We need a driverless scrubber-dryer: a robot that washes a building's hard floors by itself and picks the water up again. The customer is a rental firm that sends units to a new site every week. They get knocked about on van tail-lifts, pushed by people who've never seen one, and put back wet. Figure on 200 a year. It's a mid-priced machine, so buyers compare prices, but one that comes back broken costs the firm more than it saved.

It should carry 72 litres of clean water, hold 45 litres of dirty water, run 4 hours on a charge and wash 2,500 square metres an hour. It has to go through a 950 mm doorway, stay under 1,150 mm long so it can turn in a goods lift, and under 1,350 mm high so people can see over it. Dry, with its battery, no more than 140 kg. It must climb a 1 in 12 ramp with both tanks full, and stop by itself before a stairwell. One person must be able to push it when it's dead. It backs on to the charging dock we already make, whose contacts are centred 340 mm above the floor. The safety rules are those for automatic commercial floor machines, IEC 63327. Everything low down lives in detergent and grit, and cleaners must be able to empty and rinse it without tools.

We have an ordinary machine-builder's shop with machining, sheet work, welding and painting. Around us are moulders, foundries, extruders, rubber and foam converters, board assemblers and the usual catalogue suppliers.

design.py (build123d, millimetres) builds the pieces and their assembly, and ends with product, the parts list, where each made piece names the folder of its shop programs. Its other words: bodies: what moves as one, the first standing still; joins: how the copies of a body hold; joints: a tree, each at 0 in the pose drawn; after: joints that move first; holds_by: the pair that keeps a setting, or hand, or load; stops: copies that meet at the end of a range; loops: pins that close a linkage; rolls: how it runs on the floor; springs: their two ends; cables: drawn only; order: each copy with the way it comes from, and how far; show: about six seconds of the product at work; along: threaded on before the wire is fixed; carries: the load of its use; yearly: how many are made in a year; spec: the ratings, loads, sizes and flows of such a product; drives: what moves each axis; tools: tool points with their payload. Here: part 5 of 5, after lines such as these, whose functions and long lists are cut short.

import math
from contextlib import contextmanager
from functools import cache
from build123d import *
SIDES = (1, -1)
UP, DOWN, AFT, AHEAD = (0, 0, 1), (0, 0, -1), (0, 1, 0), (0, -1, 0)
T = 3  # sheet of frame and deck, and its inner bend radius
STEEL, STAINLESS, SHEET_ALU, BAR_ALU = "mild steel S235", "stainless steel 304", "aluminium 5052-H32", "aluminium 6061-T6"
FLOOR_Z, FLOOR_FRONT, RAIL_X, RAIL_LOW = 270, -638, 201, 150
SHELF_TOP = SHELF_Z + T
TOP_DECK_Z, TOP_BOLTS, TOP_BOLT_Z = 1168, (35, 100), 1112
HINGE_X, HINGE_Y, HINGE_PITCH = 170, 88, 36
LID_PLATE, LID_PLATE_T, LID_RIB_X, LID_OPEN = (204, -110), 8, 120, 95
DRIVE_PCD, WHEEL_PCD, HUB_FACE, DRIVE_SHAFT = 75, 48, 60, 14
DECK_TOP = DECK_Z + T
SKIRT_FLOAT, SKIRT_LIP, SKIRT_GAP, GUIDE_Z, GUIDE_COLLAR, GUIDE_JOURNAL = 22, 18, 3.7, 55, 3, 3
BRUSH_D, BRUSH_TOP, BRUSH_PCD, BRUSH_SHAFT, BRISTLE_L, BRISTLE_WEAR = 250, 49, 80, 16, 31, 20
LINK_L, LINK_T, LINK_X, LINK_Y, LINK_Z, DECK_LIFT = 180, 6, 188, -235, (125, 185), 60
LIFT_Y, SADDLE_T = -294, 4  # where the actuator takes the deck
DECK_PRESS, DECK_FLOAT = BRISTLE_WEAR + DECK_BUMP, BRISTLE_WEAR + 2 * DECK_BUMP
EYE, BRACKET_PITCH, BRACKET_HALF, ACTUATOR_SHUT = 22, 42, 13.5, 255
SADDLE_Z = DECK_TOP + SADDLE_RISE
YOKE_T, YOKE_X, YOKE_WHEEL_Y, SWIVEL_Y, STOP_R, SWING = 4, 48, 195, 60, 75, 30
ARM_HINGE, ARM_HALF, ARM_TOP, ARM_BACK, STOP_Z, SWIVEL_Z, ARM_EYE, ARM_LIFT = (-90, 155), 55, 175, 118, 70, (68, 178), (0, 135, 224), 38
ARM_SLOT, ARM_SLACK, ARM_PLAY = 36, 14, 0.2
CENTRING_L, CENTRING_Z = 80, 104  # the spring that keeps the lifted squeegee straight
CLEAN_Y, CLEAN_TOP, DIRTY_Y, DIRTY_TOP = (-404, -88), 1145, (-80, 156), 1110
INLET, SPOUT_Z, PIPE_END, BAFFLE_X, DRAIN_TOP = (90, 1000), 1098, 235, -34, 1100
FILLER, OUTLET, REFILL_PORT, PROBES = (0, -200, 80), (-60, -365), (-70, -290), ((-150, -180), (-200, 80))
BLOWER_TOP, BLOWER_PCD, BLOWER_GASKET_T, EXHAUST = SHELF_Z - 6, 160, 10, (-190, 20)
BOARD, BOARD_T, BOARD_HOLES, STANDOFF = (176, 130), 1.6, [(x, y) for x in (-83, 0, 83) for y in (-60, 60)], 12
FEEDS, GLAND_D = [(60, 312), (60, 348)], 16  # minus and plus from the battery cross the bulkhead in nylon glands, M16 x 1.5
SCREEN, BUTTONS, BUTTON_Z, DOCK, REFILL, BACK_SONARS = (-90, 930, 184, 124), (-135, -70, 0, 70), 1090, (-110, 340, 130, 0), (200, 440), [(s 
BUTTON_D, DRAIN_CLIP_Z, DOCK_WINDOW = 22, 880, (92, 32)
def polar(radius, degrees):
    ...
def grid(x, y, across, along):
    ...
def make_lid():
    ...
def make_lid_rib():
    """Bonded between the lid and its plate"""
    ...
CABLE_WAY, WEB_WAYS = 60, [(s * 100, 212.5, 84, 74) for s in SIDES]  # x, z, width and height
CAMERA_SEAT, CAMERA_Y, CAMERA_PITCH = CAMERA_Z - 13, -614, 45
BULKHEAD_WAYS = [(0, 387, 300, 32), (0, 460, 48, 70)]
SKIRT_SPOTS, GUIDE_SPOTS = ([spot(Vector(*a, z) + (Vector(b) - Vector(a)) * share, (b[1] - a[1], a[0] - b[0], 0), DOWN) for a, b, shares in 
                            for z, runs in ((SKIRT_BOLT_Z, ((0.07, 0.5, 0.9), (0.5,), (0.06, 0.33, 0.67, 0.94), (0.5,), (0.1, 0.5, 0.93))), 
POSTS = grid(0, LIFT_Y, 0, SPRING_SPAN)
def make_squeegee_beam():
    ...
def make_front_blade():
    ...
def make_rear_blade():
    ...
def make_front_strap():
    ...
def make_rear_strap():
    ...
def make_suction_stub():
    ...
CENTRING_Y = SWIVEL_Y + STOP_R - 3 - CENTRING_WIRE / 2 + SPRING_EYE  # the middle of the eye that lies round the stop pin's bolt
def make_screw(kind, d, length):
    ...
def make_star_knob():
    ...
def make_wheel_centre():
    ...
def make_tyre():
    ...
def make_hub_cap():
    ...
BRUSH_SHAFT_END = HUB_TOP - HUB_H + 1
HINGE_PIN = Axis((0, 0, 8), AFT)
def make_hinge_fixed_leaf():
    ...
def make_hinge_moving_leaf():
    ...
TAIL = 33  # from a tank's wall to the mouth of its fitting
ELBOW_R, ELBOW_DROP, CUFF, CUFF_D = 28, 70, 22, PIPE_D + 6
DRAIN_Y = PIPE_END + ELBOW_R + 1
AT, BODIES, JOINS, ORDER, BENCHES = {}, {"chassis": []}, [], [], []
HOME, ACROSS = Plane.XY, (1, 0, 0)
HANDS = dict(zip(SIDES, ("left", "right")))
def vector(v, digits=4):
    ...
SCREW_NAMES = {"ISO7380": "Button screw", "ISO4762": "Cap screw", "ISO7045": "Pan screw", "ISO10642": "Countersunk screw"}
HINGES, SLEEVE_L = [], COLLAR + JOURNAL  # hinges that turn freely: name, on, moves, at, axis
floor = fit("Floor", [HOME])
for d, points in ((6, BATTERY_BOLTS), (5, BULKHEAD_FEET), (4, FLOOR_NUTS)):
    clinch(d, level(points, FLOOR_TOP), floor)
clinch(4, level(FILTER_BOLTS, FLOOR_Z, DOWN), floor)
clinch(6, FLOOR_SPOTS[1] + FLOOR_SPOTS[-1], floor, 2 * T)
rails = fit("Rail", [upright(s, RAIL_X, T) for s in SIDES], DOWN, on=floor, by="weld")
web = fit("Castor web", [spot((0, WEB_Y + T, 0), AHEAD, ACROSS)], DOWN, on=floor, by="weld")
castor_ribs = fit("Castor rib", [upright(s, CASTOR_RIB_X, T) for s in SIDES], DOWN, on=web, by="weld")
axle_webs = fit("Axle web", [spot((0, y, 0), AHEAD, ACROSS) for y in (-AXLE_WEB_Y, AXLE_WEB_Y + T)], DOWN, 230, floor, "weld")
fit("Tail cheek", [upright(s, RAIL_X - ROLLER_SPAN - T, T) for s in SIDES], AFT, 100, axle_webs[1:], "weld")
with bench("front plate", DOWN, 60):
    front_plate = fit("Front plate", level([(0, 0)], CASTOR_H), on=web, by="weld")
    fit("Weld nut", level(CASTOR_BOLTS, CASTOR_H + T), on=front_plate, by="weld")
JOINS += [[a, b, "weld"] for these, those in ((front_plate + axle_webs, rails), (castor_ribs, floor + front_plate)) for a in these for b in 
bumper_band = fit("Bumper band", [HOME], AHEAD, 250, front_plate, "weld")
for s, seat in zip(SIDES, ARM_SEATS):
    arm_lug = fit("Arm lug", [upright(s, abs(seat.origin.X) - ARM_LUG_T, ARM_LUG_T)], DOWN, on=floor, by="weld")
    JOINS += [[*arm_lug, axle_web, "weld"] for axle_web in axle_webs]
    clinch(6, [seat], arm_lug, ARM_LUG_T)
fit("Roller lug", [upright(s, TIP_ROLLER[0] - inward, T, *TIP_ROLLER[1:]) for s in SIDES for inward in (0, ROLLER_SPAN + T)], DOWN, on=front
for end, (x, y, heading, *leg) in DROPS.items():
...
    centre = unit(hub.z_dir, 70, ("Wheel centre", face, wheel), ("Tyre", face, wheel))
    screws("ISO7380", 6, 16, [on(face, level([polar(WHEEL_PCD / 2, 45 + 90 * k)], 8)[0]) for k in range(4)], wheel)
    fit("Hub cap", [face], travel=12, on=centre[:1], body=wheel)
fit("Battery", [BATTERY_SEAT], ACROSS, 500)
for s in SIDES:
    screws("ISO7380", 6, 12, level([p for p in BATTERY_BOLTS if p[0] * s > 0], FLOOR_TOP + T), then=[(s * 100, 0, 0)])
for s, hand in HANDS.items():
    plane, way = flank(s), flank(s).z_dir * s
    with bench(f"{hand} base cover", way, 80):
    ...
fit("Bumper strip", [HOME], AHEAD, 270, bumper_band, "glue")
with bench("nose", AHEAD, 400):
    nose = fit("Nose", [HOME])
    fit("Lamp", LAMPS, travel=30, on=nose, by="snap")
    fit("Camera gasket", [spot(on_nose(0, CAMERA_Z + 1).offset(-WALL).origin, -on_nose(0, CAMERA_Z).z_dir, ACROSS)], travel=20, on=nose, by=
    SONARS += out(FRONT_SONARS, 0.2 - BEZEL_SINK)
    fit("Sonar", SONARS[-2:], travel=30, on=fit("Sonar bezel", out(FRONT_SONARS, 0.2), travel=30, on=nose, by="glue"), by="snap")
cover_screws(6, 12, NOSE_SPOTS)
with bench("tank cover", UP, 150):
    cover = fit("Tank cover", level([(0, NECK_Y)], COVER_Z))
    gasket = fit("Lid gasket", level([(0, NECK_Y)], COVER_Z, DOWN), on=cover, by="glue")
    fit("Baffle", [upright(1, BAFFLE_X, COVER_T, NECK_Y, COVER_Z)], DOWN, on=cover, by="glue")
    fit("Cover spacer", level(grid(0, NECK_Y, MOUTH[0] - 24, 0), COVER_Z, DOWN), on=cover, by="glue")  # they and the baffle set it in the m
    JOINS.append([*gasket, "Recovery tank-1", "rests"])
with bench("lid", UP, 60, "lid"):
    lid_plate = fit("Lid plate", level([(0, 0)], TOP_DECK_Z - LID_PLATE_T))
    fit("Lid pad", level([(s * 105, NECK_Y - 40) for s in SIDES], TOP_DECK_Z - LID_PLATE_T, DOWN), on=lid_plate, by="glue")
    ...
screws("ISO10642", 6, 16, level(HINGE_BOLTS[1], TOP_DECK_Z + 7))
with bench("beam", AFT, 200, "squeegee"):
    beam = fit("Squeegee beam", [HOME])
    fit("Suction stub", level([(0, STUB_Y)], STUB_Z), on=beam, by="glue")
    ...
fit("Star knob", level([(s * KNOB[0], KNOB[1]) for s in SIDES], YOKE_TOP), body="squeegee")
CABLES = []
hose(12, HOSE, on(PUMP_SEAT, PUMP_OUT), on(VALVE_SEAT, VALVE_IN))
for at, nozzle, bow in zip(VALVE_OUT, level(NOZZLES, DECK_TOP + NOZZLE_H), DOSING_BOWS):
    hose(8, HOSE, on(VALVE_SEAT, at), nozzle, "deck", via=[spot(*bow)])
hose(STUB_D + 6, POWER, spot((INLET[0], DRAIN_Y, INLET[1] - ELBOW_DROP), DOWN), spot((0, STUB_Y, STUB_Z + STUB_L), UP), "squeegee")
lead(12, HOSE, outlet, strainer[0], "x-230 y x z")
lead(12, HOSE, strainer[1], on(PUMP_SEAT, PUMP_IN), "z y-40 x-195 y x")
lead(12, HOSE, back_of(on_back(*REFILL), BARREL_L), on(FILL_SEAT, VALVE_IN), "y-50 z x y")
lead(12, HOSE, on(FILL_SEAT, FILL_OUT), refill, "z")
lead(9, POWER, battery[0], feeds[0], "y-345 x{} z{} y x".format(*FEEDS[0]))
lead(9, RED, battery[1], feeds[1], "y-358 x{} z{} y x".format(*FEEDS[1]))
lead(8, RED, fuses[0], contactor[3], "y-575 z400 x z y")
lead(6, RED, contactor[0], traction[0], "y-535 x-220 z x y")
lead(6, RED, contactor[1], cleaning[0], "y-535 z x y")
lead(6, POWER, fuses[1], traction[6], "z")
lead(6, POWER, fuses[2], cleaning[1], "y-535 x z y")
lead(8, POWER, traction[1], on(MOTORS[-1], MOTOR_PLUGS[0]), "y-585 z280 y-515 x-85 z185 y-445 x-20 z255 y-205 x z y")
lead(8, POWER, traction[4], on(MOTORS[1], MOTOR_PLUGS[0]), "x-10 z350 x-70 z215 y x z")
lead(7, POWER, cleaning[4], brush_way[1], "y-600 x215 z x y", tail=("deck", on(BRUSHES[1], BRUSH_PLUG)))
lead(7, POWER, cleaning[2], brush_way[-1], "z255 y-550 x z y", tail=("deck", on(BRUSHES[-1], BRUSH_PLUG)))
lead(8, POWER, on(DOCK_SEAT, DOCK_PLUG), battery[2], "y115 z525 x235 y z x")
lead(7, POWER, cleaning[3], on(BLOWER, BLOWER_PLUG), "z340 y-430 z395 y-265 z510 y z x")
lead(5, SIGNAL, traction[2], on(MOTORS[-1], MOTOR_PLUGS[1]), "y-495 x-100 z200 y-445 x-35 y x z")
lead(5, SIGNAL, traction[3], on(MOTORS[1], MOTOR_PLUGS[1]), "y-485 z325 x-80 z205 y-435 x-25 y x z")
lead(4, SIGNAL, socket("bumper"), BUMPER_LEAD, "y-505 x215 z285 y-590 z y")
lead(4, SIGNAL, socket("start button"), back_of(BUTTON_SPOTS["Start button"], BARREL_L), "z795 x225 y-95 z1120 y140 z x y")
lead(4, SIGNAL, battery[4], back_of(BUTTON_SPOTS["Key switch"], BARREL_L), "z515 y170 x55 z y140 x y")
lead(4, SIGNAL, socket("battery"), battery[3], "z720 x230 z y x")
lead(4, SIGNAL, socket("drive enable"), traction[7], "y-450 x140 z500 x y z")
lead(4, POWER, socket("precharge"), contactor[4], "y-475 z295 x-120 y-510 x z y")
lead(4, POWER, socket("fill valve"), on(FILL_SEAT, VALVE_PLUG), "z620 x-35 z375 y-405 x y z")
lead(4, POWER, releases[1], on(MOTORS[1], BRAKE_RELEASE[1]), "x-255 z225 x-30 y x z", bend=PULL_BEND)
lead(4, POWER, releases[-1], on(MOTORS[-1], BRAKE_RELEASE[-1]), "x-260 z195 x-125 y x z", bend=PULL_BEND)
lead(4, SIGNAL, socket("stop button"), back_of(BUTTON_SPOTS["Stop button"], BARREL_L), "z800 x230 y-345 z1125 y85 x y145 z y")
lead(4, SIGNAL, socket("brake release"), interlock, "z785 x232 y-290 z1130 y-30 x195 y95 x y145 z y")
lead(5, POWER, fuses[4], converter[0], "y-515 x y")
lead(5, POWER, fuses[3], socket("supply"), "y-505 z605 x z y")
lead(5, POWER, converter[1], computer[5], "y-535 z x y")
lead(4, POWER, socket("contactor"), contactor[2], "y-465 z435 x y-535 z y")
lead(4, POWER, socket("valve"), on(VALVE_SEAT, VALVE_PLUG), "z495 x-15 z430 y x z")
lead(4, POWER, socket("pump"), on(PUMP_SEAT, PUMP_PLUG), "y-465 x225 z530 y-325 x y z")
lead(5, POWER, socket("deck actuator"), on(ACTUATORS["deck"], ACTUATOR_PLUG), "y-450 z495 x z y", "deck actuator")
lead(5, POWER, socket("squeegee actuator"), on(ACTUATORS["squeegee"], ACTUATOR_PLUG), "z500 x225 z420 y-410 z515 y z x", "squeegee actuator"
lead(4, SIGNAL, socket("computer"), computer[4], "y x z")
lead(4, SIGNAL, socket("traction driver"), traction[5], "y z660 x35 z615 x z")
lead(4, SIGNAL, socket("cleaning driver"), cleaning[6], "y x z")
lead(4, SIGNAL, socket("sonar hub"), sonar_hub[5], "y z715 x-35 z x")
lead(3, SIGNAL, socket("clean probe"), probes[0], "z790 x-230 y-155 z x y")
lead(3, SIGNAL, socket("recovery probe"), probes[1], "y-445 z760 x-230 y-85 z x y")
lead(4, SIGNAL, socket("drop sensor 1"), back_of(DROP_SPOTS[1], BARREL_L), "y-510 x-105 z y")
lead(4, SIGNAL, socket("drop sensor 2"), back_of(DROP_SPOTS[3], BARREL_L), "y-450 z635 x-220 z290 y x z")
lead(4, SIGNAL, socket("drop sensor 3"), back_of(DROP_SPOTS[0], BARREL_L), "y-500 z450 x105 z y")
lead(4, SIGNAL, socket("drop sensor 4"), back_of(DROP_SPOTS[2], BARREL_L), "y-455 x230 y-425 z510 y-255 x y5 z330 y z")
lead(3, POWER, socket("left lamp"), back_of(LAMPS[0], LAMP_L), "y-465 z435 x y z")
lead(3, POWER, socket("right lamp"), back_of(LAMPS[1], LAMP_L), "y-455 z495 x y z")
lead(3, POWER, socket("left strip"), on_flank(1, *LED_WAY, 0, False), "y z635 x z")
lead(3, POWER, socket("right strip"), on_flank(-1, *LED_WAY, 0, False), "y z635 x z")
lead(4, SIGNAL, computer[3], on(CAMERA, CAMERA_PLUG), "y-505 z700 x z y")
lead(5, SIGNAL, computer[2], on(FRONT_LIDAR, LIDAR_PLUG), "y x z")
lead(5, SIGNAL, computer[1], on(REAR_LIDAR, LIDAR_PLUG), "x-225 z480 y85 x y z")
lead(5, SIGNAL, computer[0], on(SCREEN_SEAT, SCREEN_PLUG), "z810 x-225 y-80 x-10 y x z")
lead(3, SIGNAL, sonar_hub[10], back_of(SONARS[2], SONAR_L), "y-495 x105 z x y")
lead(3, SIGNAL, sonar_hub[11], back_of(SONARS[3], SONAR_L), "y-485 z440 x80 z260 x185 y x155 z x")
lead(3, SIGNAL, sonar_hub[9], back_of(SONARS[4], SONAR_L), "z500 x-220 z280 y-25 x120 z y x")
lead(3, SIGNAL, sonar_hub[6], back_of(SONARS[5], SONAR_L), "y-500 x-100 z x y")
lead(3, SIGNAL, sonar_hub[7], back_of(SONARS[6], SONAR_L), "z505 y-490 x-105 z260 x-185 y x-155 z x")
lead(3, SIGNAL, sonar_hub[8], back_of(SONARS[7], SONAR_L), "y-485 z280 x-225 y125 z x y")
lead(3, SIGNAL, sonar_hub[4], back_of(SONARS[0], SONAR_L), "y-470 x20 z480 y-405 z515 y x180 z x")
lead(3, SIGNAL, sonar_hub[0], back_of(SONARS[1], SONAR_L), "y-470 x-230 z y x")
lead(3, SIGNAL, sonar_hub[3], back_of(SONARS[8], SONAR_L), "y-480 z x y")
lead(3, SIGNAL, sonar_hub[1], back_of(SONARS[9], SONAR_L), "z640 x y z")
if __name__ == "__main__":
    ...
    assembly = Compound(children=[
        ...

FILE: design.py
        *[at * make_hinge_fixed_leaf() for at in AT["Hinge fixed leaf"]],  # Hinge fixed leaf
        *[at * make_hinge_moving_leaf() for at in AT["Hinge moving leaf"]],  # Hinge moving leaf
        *[at * make_screw("ISO10642", 6, 25) for at in AT["Countersunk screw M6x25"]],  # Countersunk screw M6x25
        *[at * make_lid_rib() for at in AT["Lid rib"]],  # Lid rib
        *[at * make_lid() for at in AT["Lid"]],  # Lid
        *[at * make_screw("ISO10642", 6, 16) for at in AT["Countersunk screw M6x16"]],  # Countersunk screw M6x16
        *[at * make_wheel_centre() for at in AT["Wheel centre"]],  # Wheel centre
        *[at * make_tyre() for at in AT["Tyre"]],  # Tyre
        *[at * make_hub_cap() for at in AT["Hub cap"]],  # Hub cap
        *[at * make_squeegee_beam() for at in AT["Squeegee beam"]],  # Squeegee beam
        *[at * make_suction_stub() for at in AT["Suction stub"]],  # Suction stub
        *[at * make_front_blade() for at in AT["Front blade"]],  # Front blade
        *[at * make_front_strap() for at in AT["Front strap"]],  # Front strap
        *[at * make_screw("ISO7380", 5, 12) for at in AT["Button screw M5x12"]],  # Button screw M5x12
        *[at * make_rear_blade() for at in AT["Rear blade"]],  # Rear blade
        *[at * make_rear_strap() for at in AT["Rear strap"]],  # Rear strap
        *[at * make_screw("ISO7380", 6, 55) for at in AT["Button screw M6x55"]],  # Button screw M6x55
        *[at * make_star_knob() for at in AT["Star knob"]],  # Star knob
    ])


# ======== The product
WHITE, NAVY, BLACK = "white plastic", "#1c2358 plastic", "black paint"
MADE = [  # material, finish, pieces
    ("ABS", WHITE, ["Nose", "Lid", "Left panel", "Right panel", "Lid plate", "Lid rib", "Trim peg", "Crest peg", "Edge peg", "Cover spacer", "Tank cover", "Baffle"]),
    ("ABS", NAVY, ["Left trim", "Right trim", "Left base cover", "Right base cover", "Rear cover"]),
    ("acetal (POM)", "dark grey plastic", ["Roller"]),
    ("ABS", WHITE, ["Sonar bezel"]),
    ("acrylic", "#58c8ff plastic", ["Diffuser"]),
    ("HDPE", "grey plastic", ["Clean tank", "Recovery tank"]),  # a flame-retardant grade
    ("HDPE", "black plastic", ["Standpipe", "Pipe stay", "Tank pipe", "Riser", "Spout", "Drain pipe", "Overflow pipe"]),
    (STEEL, BLACK, ["Floor", "Rail", "Front plate", "Castor web", "Castor rib", "Axle web", "Bumper band", "Arm lug", "Roller lug", "Tail cheek", "Front drop bracket", "Rear drop bracket",
                    "Dock bracket", "Front cover stay", "Middle cover stay", "Lift lug", "Spring tail", "Handle tube", "Left handle bracket", "Right handle bracket", "Squeegee arm", "Stop plate", "Swivel tube", "Yoke"]),
    (SHEET_ALU, "#1c2358 paint", ["Flank"]),
    (STEEL, "#1c2358 paint", ["Top deck", "Handle stay"]),
    (SHEET_ALU, "aluminium", ["Shelf", "Shelf rib", "Bulkhead", "Camera bracket"]),
    (SHEET_ALU, BLACK, ["Link"]),
    (BAR_ALU, "aluminium", ["Bearing housing", "Bearing spacer", "Brush hub"]),
    (BAR_ALU, "dark grey paint", ["Squeegee beam", "Suction stub"]),
    (STAINLESS, BLACK, ["Deck plate", "Deck lug", "Skirt strap"]),
    (STAINLESS, "stainless steel", ["Saddle", "Deck spring", "Front strap", "Rear strap"]),
    ("stainless steel 303", "stainless steel", ["Wheel shaft", "Pivot sleeve", "Skirt guide", "Link pin", "Roller sleeve", "Spring post", "Swivel pin"]),
    (STEEL, "zinc steel", ["Actuator pin"]),
    ("stainless spring steel 301", "stainless steel", ["Brush driver"]),
    ("rubber NR", "#5a1830 rubber", ["Skirt"]),
    ("rubber NR", "dark grey rubber", ["Front blade", "Rear blade"]),
    ("foam", "black foam", ["Lid gasket", "Lid pad", "Blower gasket", "Camera gasket"]),
    ("FR4", "green plastic", ["Control board"]),
]


def thread(male, d, pitch, start, end):
    return {"male": male, "d": d, "pitch": pitch, "from": list(start), "to": list(end)}


def tapped(d, pitch, points, start, end):
    return [thread(False, d, pitch, (*p, start), (*p, end)) for p in points]


def bought(name, finish, grams, material, **more):
    return {"bought": name, "finish": finish, "grams": grams, "material": material, **more}


BARREL = {"threads": [thread(True, BUTTON_D, 1, (0, 0, 0), (0, 0, -16))]}
TRACTION = "brushless planetary gear motor 24 V 200 W, 25:1, 15 N m, 115 rpm, with spring brake, cable hand release and 1024-line encoder"
BRUSH_DRIVE = "brushless planetary gear motor 24 V 180 W, 15:1, 7 N m, 200 rpm, sealed"
ACTUATOR = "electric linear actuator 24 V, 750 N, 12 mm/s, stroke 150, self-locking, with two adjustable end switches"
CASTOR_NAME, HINGE = "swivel castor, top plate 100 x 85, 100 x 32 polyurethane, 150 kg", "torque hinge 60 x 60, 5 N m, with 95 degree stop, for M6"
WHEEL, BRUSH = "drive wheel 200 x 55, polyurethane on aluminium, 4 holes on 48, 200 kg", "disc brush 250, polypropylene bristles, lipped water gutter, three-stud bayonet"
VACUUM, FLOAT = "brushless bypass vacuum motor 24 V 300 W, 11 kPa, 25 l/s", "snap-on screen cage 88 with 60 ball, for a float shut-off"
DARK, GREY = "black plastic", "grey plastic"
BOUGHT = {  # screws that go into tapped holes or clinch nuts have a locking patch
    **{name: {"bought": f"{kind} {name.split()[-1]}", "finish": "stainless steel"} for kind, head in SCREW_NAMES.items() for name in AT if name.startswith(head)},
    **{name: {"bought": f"{kind} {name.split()[-1]}"} for head, kind in (("Lock nut", "ISO7040"), ("Clinch nut", "CLINCH"), ("Stud", "STUD"), ("Plain washer", "ISO7089")) for name in AT if name.startswith(head)},
    **{f"Stainless clinch nut M{d}": {"bought": f"CLINCH M{d}", "finish": "stainless steel", "material": "stainless steel A286"} for d in (5, 6)},  # the hardened grade for stainless sheet, to 90 HRB
    "Standoff": {"bought": f"STANDOFF M3x{STANDOFF}"},
    "E-clip": {"bought": "DIN6799 5"},
    "Link clip": {"bought": "DIN6799 9"},
    "Weld nut": bought("hexagon weld nut DIN 929 M8", BLACK, 6, "steel", threads=tapped(8, 1.25, [(0, 0)], 0, 6.5)),
    "Centring spring": bought("tension spring 1.2 x 10.2 with two eyes, 66 free, 0.7 N/mm, 8 N initial tension", "stainless steel", 10, "stainless spring steel 301", flexible=True),
    "Bearing inner ring": {"bought": "BEARING 6005"},
    "Bearing outer ring": {"bought": "BEARING 6005"},
    "Washer M6": bought("large or penny washer ISO7093 M6, 18 x 1.6, zinc steel", "zinc steel", 2.8, "steel"),
    "Washer M8": bought("large or penny washer ISO7093 M8, 24 x 2, zinc steel", "zinc steel", 6.2, "steel"),
    "Circlip": bought("shaft circlip DIN 471 25 x 1.2, groove 23.9 x 1.3", "blackened steel", 1.9, "spring steel", flexible=True),
    "Panel nut": bought("panel nut M22 x 1", "chrome", 5, "brass", threads=tapped(BUTTON_D, 1, [(0, 0)], 0, 4)),
    "Lidar spacer": bought("aluminium spacer 4.5 x 8 x 32", "aluminium", 3, "aluminium"),
    "Pivot bush": bought("flanged plain bush 10 x 12 x 7, flange 18, plastic", GREY, 0.6, "acetal (POM)"),
    "Swivel bush": bought("flanged plain bush 16 x 18 x 12, flange 24, plastic", GREY, 1.3, "acetal (POM)"),
    "Shaft seal": bought("rotary shaft seal 30 x 40 x 7, type A, nbr", "black rubber", 7, "rubber NBR"),
    "Tube plug": bought("ribbed tube end plug for round tube 25 x 2", DARK, 4, "LDPE"),
    "Star knob": bought("star knob 40, M8x16 stud, DIN 6336", "light grey plastic", 28, "PA6-GF30", threads=[thread(True, 8, 1.25, (0, 0, 0), (0, 0, -16))]),
    "Traction motor": bought(TRACTION, BLACK, 2800, "aluminium", threads=tapped(6, 1, [polar(DRIVE_PCD / 2, 45 + 90 * k) for k in range(4)], 0, -12)),
    "Traction output": bought(TRACTION, "steel", 145, "steel"),
    "Wheel centre": bought(WHEEL, "grey paint", 520, "aluminium"),
    "Tyre": bought(WHEEL, "#26283a rubber", 760, "polyurethane"),
    "Hub cap": bought("ribbed hole plug for a 25 hole", DARK, 3, "LDPE"),
    "Castor plate": bought(CASTOR_NAME, "zinc steel", 295, "steel"),
    "Castor fork": bought(CASTOR_NAME, "zinc steel", 304, "steel"),
    "Castor wheel": bought(CASTOR_NAME, "dark grey plastic", 198, "polyurethane"),
    "Brush motor": bought(BRUSH_DRIVE, BLACK, 2100, "aluminium", threads=tapped(6, 1, [polar(BRUSH_PCD / 2, 45 + 90 * k) for k in range(4)], 0, 12)),
    "Brush output": bought(BRUSH_DRIVE, "steel", 200, "steel", threads=tapped(6, 1, [(0, 0)], BRUSH_SHAFT_END, BRUSH_SHAFT_END + 16)),
    "Brush disc": bought(BRUSH, DARK, 420, "PP"),
    "Bristles": bought(BRUSH, "#6e1c30 plastic", 160, "PP"),
    "Actuator": bought(ACTUATOR, "aluminium", 820, "aluminium"),
    "Actuator rod": bought(ACTUATOR, "stainless steel", 160, "stainless steel"),
    "Actuator bracket": bought("clevis bracket for linear actuator, 6 pin", "zinc steel", 62, "steel"),
    "Hinge fixed leaf": bought(HINGE, BLACK, 124, "zinc"),
    "Hinge moving leaf": bought(HINGE, BLACK, 83, "zinc"),
    "Bumper strip": bought("safety edge 50 x 30, EPDM, self-adhesive, two-channel contact 24 V, trips at 3 mm, 17 mm overtravel", "#171a3c rubber", 560, "rubber EPDM"),
    "Tank insert": bought("blind spin-weld boss 14 with moulded-in M8 brass thread", GREY, 8, "HDPE", threads=tapped(8, 1.25, [(0, 0)], T, -13)),
    "Tank fitting": bought("flush spin-weld tank fitting 22 with 10 hose tail", GREY, 8, "HDPE"),
    "Filler cap": bought("vented snap-on filler cap 80", "blue plastic", 55, "HDPE"),
    "Level probe": bought("water level probe 540, 24 V, stem 10", DARK, 70, "PP"),
    "Pipe flange": bought("weld-in tank flange for 40 polyethylene pipe", GREY, 9, "HDPE"),
    "Overflow flange": bought("weld-in tank flange for 32 polyethylene pipe", GREY, 7, "HDPE"),
    "Pipe elbow": bought("electrofusion elbow 90 degrees for 40 polyethylene pipe", DARK, 55, "HDPE"),
    "Cable grommet": bought("cable grommet 54 for a 60 hole in 3 mm sheet", "black rubber", 6, "rubber EPDM"),
    "Shelf grommet": bought("cable grommet 38 for a 44 hole in 3 mm sheet", "black rubber", 4, "rubber EPDM"),
    "Peg grommet": bought("rubber grommet for a 14 mm hole, 14 x 10, 3 mm panel", "black rubber", 1.2, "rubber EPDM"),
    "Probe grommet": bought("tank grommet for 10 tube in a 16 hole", "black rubber", 2, "rubber EPDM"),
    "Cable gland": bought("nylon cable gland M16 x 1.5 with dome nut, for a 9 mm lead", GREY, 6.4, "PA6", threads=[thread(True, GLAND_D, 1.5, (0, 0, 0), (0, 0, -8))]),
    "Gland nut": bought("nylon locknut M16 x 1.5 for a cable gland", GREY, 1.3, "PA6", threads=tapped(GLAND_D, 1.5, [(0, 0)], 0, 5)),
    **{name: bought(f"grommet strip for 3 mm sheet, cut to {2 * (wide + high) - 20}", "black rubber", (wide + high) // 20, "rubber EPDM") for name, (_, _, wide, high) in zip(("Long edging", "Short edging", "Web edging"), BULKHEAD_WAYS + WEB_WAYS)},
    "Float head": bought("float shut-off head, seat 36, fusion socket for 40 polyethylene pipe", GREY, 50, "HDPE"),
    "Float cage": bought(FLOAT, GREY, 30, "PP"),
    "Float ball": bought(FLOAT, "white plastic", 30, "PP", rattles=True),
    "Debris basket": bought("snap-on hooded strainer basket for 40 pipe", GREY, 30, "PP"),
    "Suction elbow": bought("hose elbow 40, EPDM", "black rubber", 52, "rubber EPDM"),
    "Drain hose": bought("drain hose 40 x 790 with elbow and screw cap", "black rubber", 430, "rubber EPDM"),
    "Hose clamp": bought("worm-drive hose clamp 32-50, band 9", "stainless steel", 18, "stainless steel"),
    "Hose holder": bought("spring holder for 46 hose, M4", DARK, 20, "PA6", threads=tapped(4, 0.7, [(0, 0)], 0, 10)),
    "Blower": bought(VACUUM, "zinc steel", 1250, "steel"),
    "Impeller": bought(VACUUM, "aluminium", 250, "aluminium"),
    "Muffler": bought("foam-lined exhaust silencer 36", DARK, 140, "PP"),
    "Pump": bought("diaphragm pump 24 V 15 W, 1.5 l/min, 10 hose tails", DARK, 420, "PP"),
    "Valve": bought("solenoid valve 24 V 5 W, normally closed, one inlet 10, two outlets 6", GREY, 150, "PP"),
    "Fill valve": bought("solenoid valve 24 V 5 W, normally closed, 10 bar, 10 l/min flow limiter, 10 hose tails", GREY, 150, "PP"),
    "Filter": bought("bowl strainer 80 mesh with shut-off cock and drain cock, 10 hose tails", GREY, 140, "PP"),
    "Brake release": bought("spring-return squeeze lever M22 with two pull cables and a sealed interlock switch, 24 V 3 A, 2 NC, positive opening", "yellow plastic", 240, "PA6", **BARREL),
    "Nozzle": bought("push-in drip nozzle with 6 hose tail", GREY, 2, "PP"),
    "Refill inlet": bought("self-sealing water coupling M22 with check valve, 10 hose tail", "blue plastic", 25, "acetal (POM)", **BARREL),
    "Computer": bought("fanless navigation computer 12 V 25 W with radio and tilt sensor", BLACK, 850, "aluminium"),
    "Sonar hub": bought("ultrasonic controller 24 V 2 W, ten channels", DARK, 110, "ABS"),
    "Traction driver": bought("dual brushless servo driver 24 V, 2 x 25 A peak, brake outputs, safe torque off, forward enable input, CAN", "aluminium", 520, "aluminium"),
    "Cleaning driver": bought("triple brushless driver 24 V, 3 x 20 A peak, current sensing, CAN", "aluminium", 520, "aluminium"),
    "Contactor": bought("DC contactor 100 A with mirror contact, coil 24 V 4 W", DARK, 220, "PA6-GF30"),
    "Fuse block": bought("fuse block 32 V, 80 A main and four branch fuses, with minus bar and shrouded terminals", DARK, 170, "PA6-GF30"),
    "Converter": bought("DC-DC converter 24 V to 12 V, 60 W", "aluminium", 140, "aluminium"),
    "Battery": bought("LiFePO4 battery 25.6 V 100 Ah with protection board, thermistors, CAN charge gauge, remote on/off input and fused, switched charging port", "#2a4a8a plastic", 20000, "ABS"),
    "Lidar": bought("2D lidar 12 V 4 W, 25 m, Ethernet", DARK, 230, "PC"),
    "Depth camera": bought("stereo depth camera, USB 5 V 2 W", DARK, 75, "aluminium", threads=tapped(3, 0.5, grid(0, 0, CAMERA_PITCH, 0), 0, 5)),
    "Sonar": bought("sealed ultrasonic sensor 40 kHz, push-in for a 20 hole", DARK, 9, "ABS"),
    "Lamp": bought("blue LED marker lamp 24 V 1 W, push-in for a 22 hole", "#4a5cff plastic", 14, "PC"),
    "Light strip": bought("blue side-bend LED strip 10 x 8, 24 V 9 W, self-adhesive", "#58c8ff plastic", 90, "silicone"),
    "Drop sensor": bought("infrared laser time-of-flight distance sensor M22, 24 V, 2 m, 10 ms", DARK, 25, "PBT", **BARREL),
    "Stop button": bought("sealed one-piece emergency stop M22, 24 V 3 A, 2 NC", "red plastic", 50, "PA6", **BARREL),
    "Start button": bought("sealed one-piece push button M22, 24 V 3 A, 1 NO", "green plastic", 30, "PA6", **BARREL),
    "Key switch": bought("sealed one-piece key switch M22, 24 V 3 A, 1 NO", "chrome", 55, "zinc", **BARREL),
    "Screen": bought("7 inch touch screen 12 V 5 W, rear mount", DARK, 450, "ABS", threads=tapped(4, 0.7, grid(0, 0, *SCREEN[2:]), 0, -10)),
    "Dock block": bought("charging contact block, two copper poles, 40 A", DARK, 140, "PA6-GF30"),
}
PIECES = {name: {"folder": name.lower().replace(" ", "_"), "material": material, "finish": finish} for material, finish, names in MADE for name in names} | BOUGHT
for name, threads in {"Wheel shaft": tapped(6, 1, [polar(WHEEL_PCD / 2, 45 + 90 * k) for k in range(4)], HUB_FACE, HUB_FACE - 9)}.items():
    PIECES[name]["threads"] = threads

product = {
    "name": "Autonomous floor scrubber",
    "yearly": 200,
    "pieces": PIECES,
    "bodies": BODIES,
    "joins": JOINS,
    "joints": [
        *({"name": name, "type": "hinge", "on": parent, "moves": child, "at": vector(at), "axis": vector(axis)} for name, parent, child, at, axis in HINGES),
        *({"name": f"{name} lift", "type": "slide", "on": f"{name} actuator", "moves": f"{name} rod", "at": vector(ACTUATORS[name].offset(ACTUATOR_SHUT - 30).origin), "axis": UP, "range": ends, "after": {play: 0}}
          for name, ends, play in (("deck", [-DECK_PRESS, DECK_LIFT], "deck float"), ("squeegee", [-ARM_SLACK, ARM_LIFT], "squeegee float.slide"))),  # the end switches' settings
        {"name": "deck float", "type": "slide", "on": "deck", "moves": "saddle", "at": [0, LIFT_Y, SADDLE_Z], "axis": DOWN, "range": [0, DECK_FLOAT]},
        {"name": "skirt float", "type": "slide", "on": "deck", "moves": "skirt", "at": vector(GUIDE_SPOTS[1].offset(SKIRT_GAP).origin), "axis": UP, "range": [0, SKIRT_FLOAT], "holds_by": "load"},
        {"name": "squeegee float", "type": "turn-slide", "about": ACROSS, "on": "squeegee arm", "moves": "lift pin", "at": ARM_EYE, "axis": DOWN, "range": [0, ARM_SLOT], "holds_by": "load"},
        {"name": "squeegee swing", "type": "hinge", "on": "squeegee arm", "moves": "squeegee", "at": [*SWIVEL, sum(SWIVEL_Z) / 2], "axis": UP, "range": [-SWING, SWING], "holds_by": "load"},
        {"name": "lid", "type": "hinge", "on": "chassis", "moves": "lid", "at": [0, HINGE_Y, TOP_DECK_Z + HINGE_PIN.position.Z], "axis": [-1, 0, 0], "range": [0, LID_OPEN], "holds_by": ["Hinge fixed leaf-1", "Hinge moving leaf-1"]},
    ],
    "springs": [{"copy": copy, "from": ["deck", [*p, DECK_TOP + T]], "to": ["saddle", [*p, SADDLE_Z]]} for copy, p in zip(springs, POSTS)]
               + [{"copy": centring[0], "from": ["squeegee", [0, CENTRING_Y, CENTRING_Z]], "to": ["squeegee arm", [0, CENTRING_Y + CENTRING_L, CENTRING_Z]]}],
    "stops": [{"joint": "deck float", "at": 0, "between": [*saddle, keepers[0]]}, {"joint": "deck float", "at": DECK_FLOAT, "between": [*saddle, posts[0]]},
              *({"joint": "skirt float", "at": end, "between": [*skirt_strap, guides[0]]} for end in (0, SKIRT_FLOAT)),
              *({"joint": "squeegee float.slide", "at": end, "between": [*lift_pin, lift_lugs[0]]} for end in (0, ARM_SLOT)),
              *({"joint": "squeegee swing", "at": s * SWING, "between": [*stop_pin, *stop_plate]} for s in SIDES),
              {"joint": "lid", "at": LID_OPEN, "between": ["Hinge moving leaf-1", "Hinge fixed leaf-1"]}, {"joint": "lid", "at": 0, "between": ["Lid pad-1", "Tank cover-1"]}],
    "loops": LOOPS,

    "rolls": {"along": AHEAD, "wheels": [["left wheel", "Tyre-1"], ["right wheel", "Tyre-2"], ["castor wheel", "Castor wheel-1"], *YOKE_WHEELS]},
    "drives": [
        *({"joint": f"{hand} wheel", "by": [f"Traction motor-{k}", f"Traction output-{k}"], "rated": 15, "peak": 30, "speed": 690, "brake": True} for k, hand in enumerate(HANDS.values(), 1)),
        *({"joint": f"{hand} brush", "by": [f"Brush motor-{k}", f"Brush output-{k}"], "rated": 7, "peak": 14, "speed": 1200} for k, hand in enumerate(HANDS.values(), 1)),
        *({"joint": f"{name} lift", "by": [f"Actuator-{k}", f"Actuator rod-{k}"], "rated": 750, "peak": 900, "speed": 12, "brake": True} for k, name in enumerate(LIFTS, 1)),
        {"joint": "impeller", "by": ["Blower-1", "Impeller-1"], "rated": 0.14, "peak": 0.25, "speed": 102000},
    ],
    "tools": [{"on": "Clean tank-1", "at": [0, -247, 830], "payload_kg": 72}],
    "carries": [{"on": ["Clean tank-1"], "newtons": 706}, {"on": ["Recovery tank-1"], "newtons": 441}],
    # Rails: the battery's 25.6 V, 80 A through the main fuse; 25.6 V, 70 A behind the contactor for both drivers; 25.6 V, 10 A for the control board; 12 V, 5 A from the converter
    # for computer, lidars and screen; 5 V and 3.3 V on the control board. The key is wired to the battery's on/off input: with the key out every rail is dead. The battery reports
    # its charge, and has its charging port switched, over CAN. The traction driver feeds each wheel motor (limited to 10 A, for 300 N of thrust) and its brake by one cable and reads its encoder by
    # another. The cleaning driver feeds both brush motors (9 A, 18 A peak) and the blower (13 A). The control board has H-bridges for both actuators (2 A) and switches for pump,
    # valve, fill valve, lamps and light strips; it reads probes, drop sensors, start button and the contactor's mirror contact, and precharges the drivers. One channel of the stop
    # button feeds the coils of the contactor and of a relay on the board, the other the traction driver's safe torque off: it cuts both drivers, the actuators, pump and valves,
    # and the brakes fall in. The brake release has a contact in series with each channel, so that nothing runs while it holds the brakes off. The bumper opens the traction driver's
    # forward enable: the driver brakes, and can then only back off. Lidars and sonars slow the robot to 0.1 m/s within 300 of anything ahead: 3 to trip, 5 of delay and 4 of braking
    # with both tanks full take 12 of the 16 by which the bumper leads the nose. The sonars report to their hub; lidars, camera and screen to the computer.
    "cables": CABLES,
    "order": ORDER,
    "show": [
        {"light": True, "seconds": 0.3},
        {"move": {"deck lift": -DECK_PRESS, "deck float": DECK_PRESS, "squeegee lift": -ARM_SLACK, "squeegee float.slide": ARM_SLACK}, "seconds": 0.4},
        {"move": {"roll": 700, "left brush": 1080, "right brush": -1080, "impeller": 3600}, "seconds": 2, "steady": True},
        {"move": {"roll": 1000, "left brush": 1620, "right brush": -1620, "squeegee swing": 25}, "seconds": 1},
        {"move": {"roll": 1200, "left brush": 1980, "right brush": -1980, "squeegee swing": 0}, "seconds": 0.8},
        {"move": {"deck lift": DECK_LIFT, "deck float": 0, "squeegee lift": ARM_LIFT, "squeegee float.slide": 0}, "seconds": 1.2},
        {"move": {"lid": 80}, "seconds": 1},
    ],
    # At work it takes 180 W for the brushes, 220 for the blower, 90 for traction and 80 for the rest: 4 hours on 90% of the battery's 2560 Wh.
    "spec": {"size": [1000, 840, 1200], "grams": 125000, "volts": 25.6, "watts": 570, "run_hours": 4,
             "loads": [{"on": "Dock block-1", "newtons": 300, "way": AHEAD}],  # both wheels back it against the dock at rated torque
             "flows": [{"of": "air", "bar": 0.11, "in": [INLET[0], DRAIN_Y, INLET[1] - ELBOW_DROP + 5], "out": [*EXHAUST, FLOOR_Z + 15], "bore": 6},
                       {"of": "water", "bar": 0.06, "in": [*FILLER[:2], CLEAN_TOP - 30], "out": [*OUTLET, SHELF_TOP - TAIL + 3], "bore": 6}]},
}
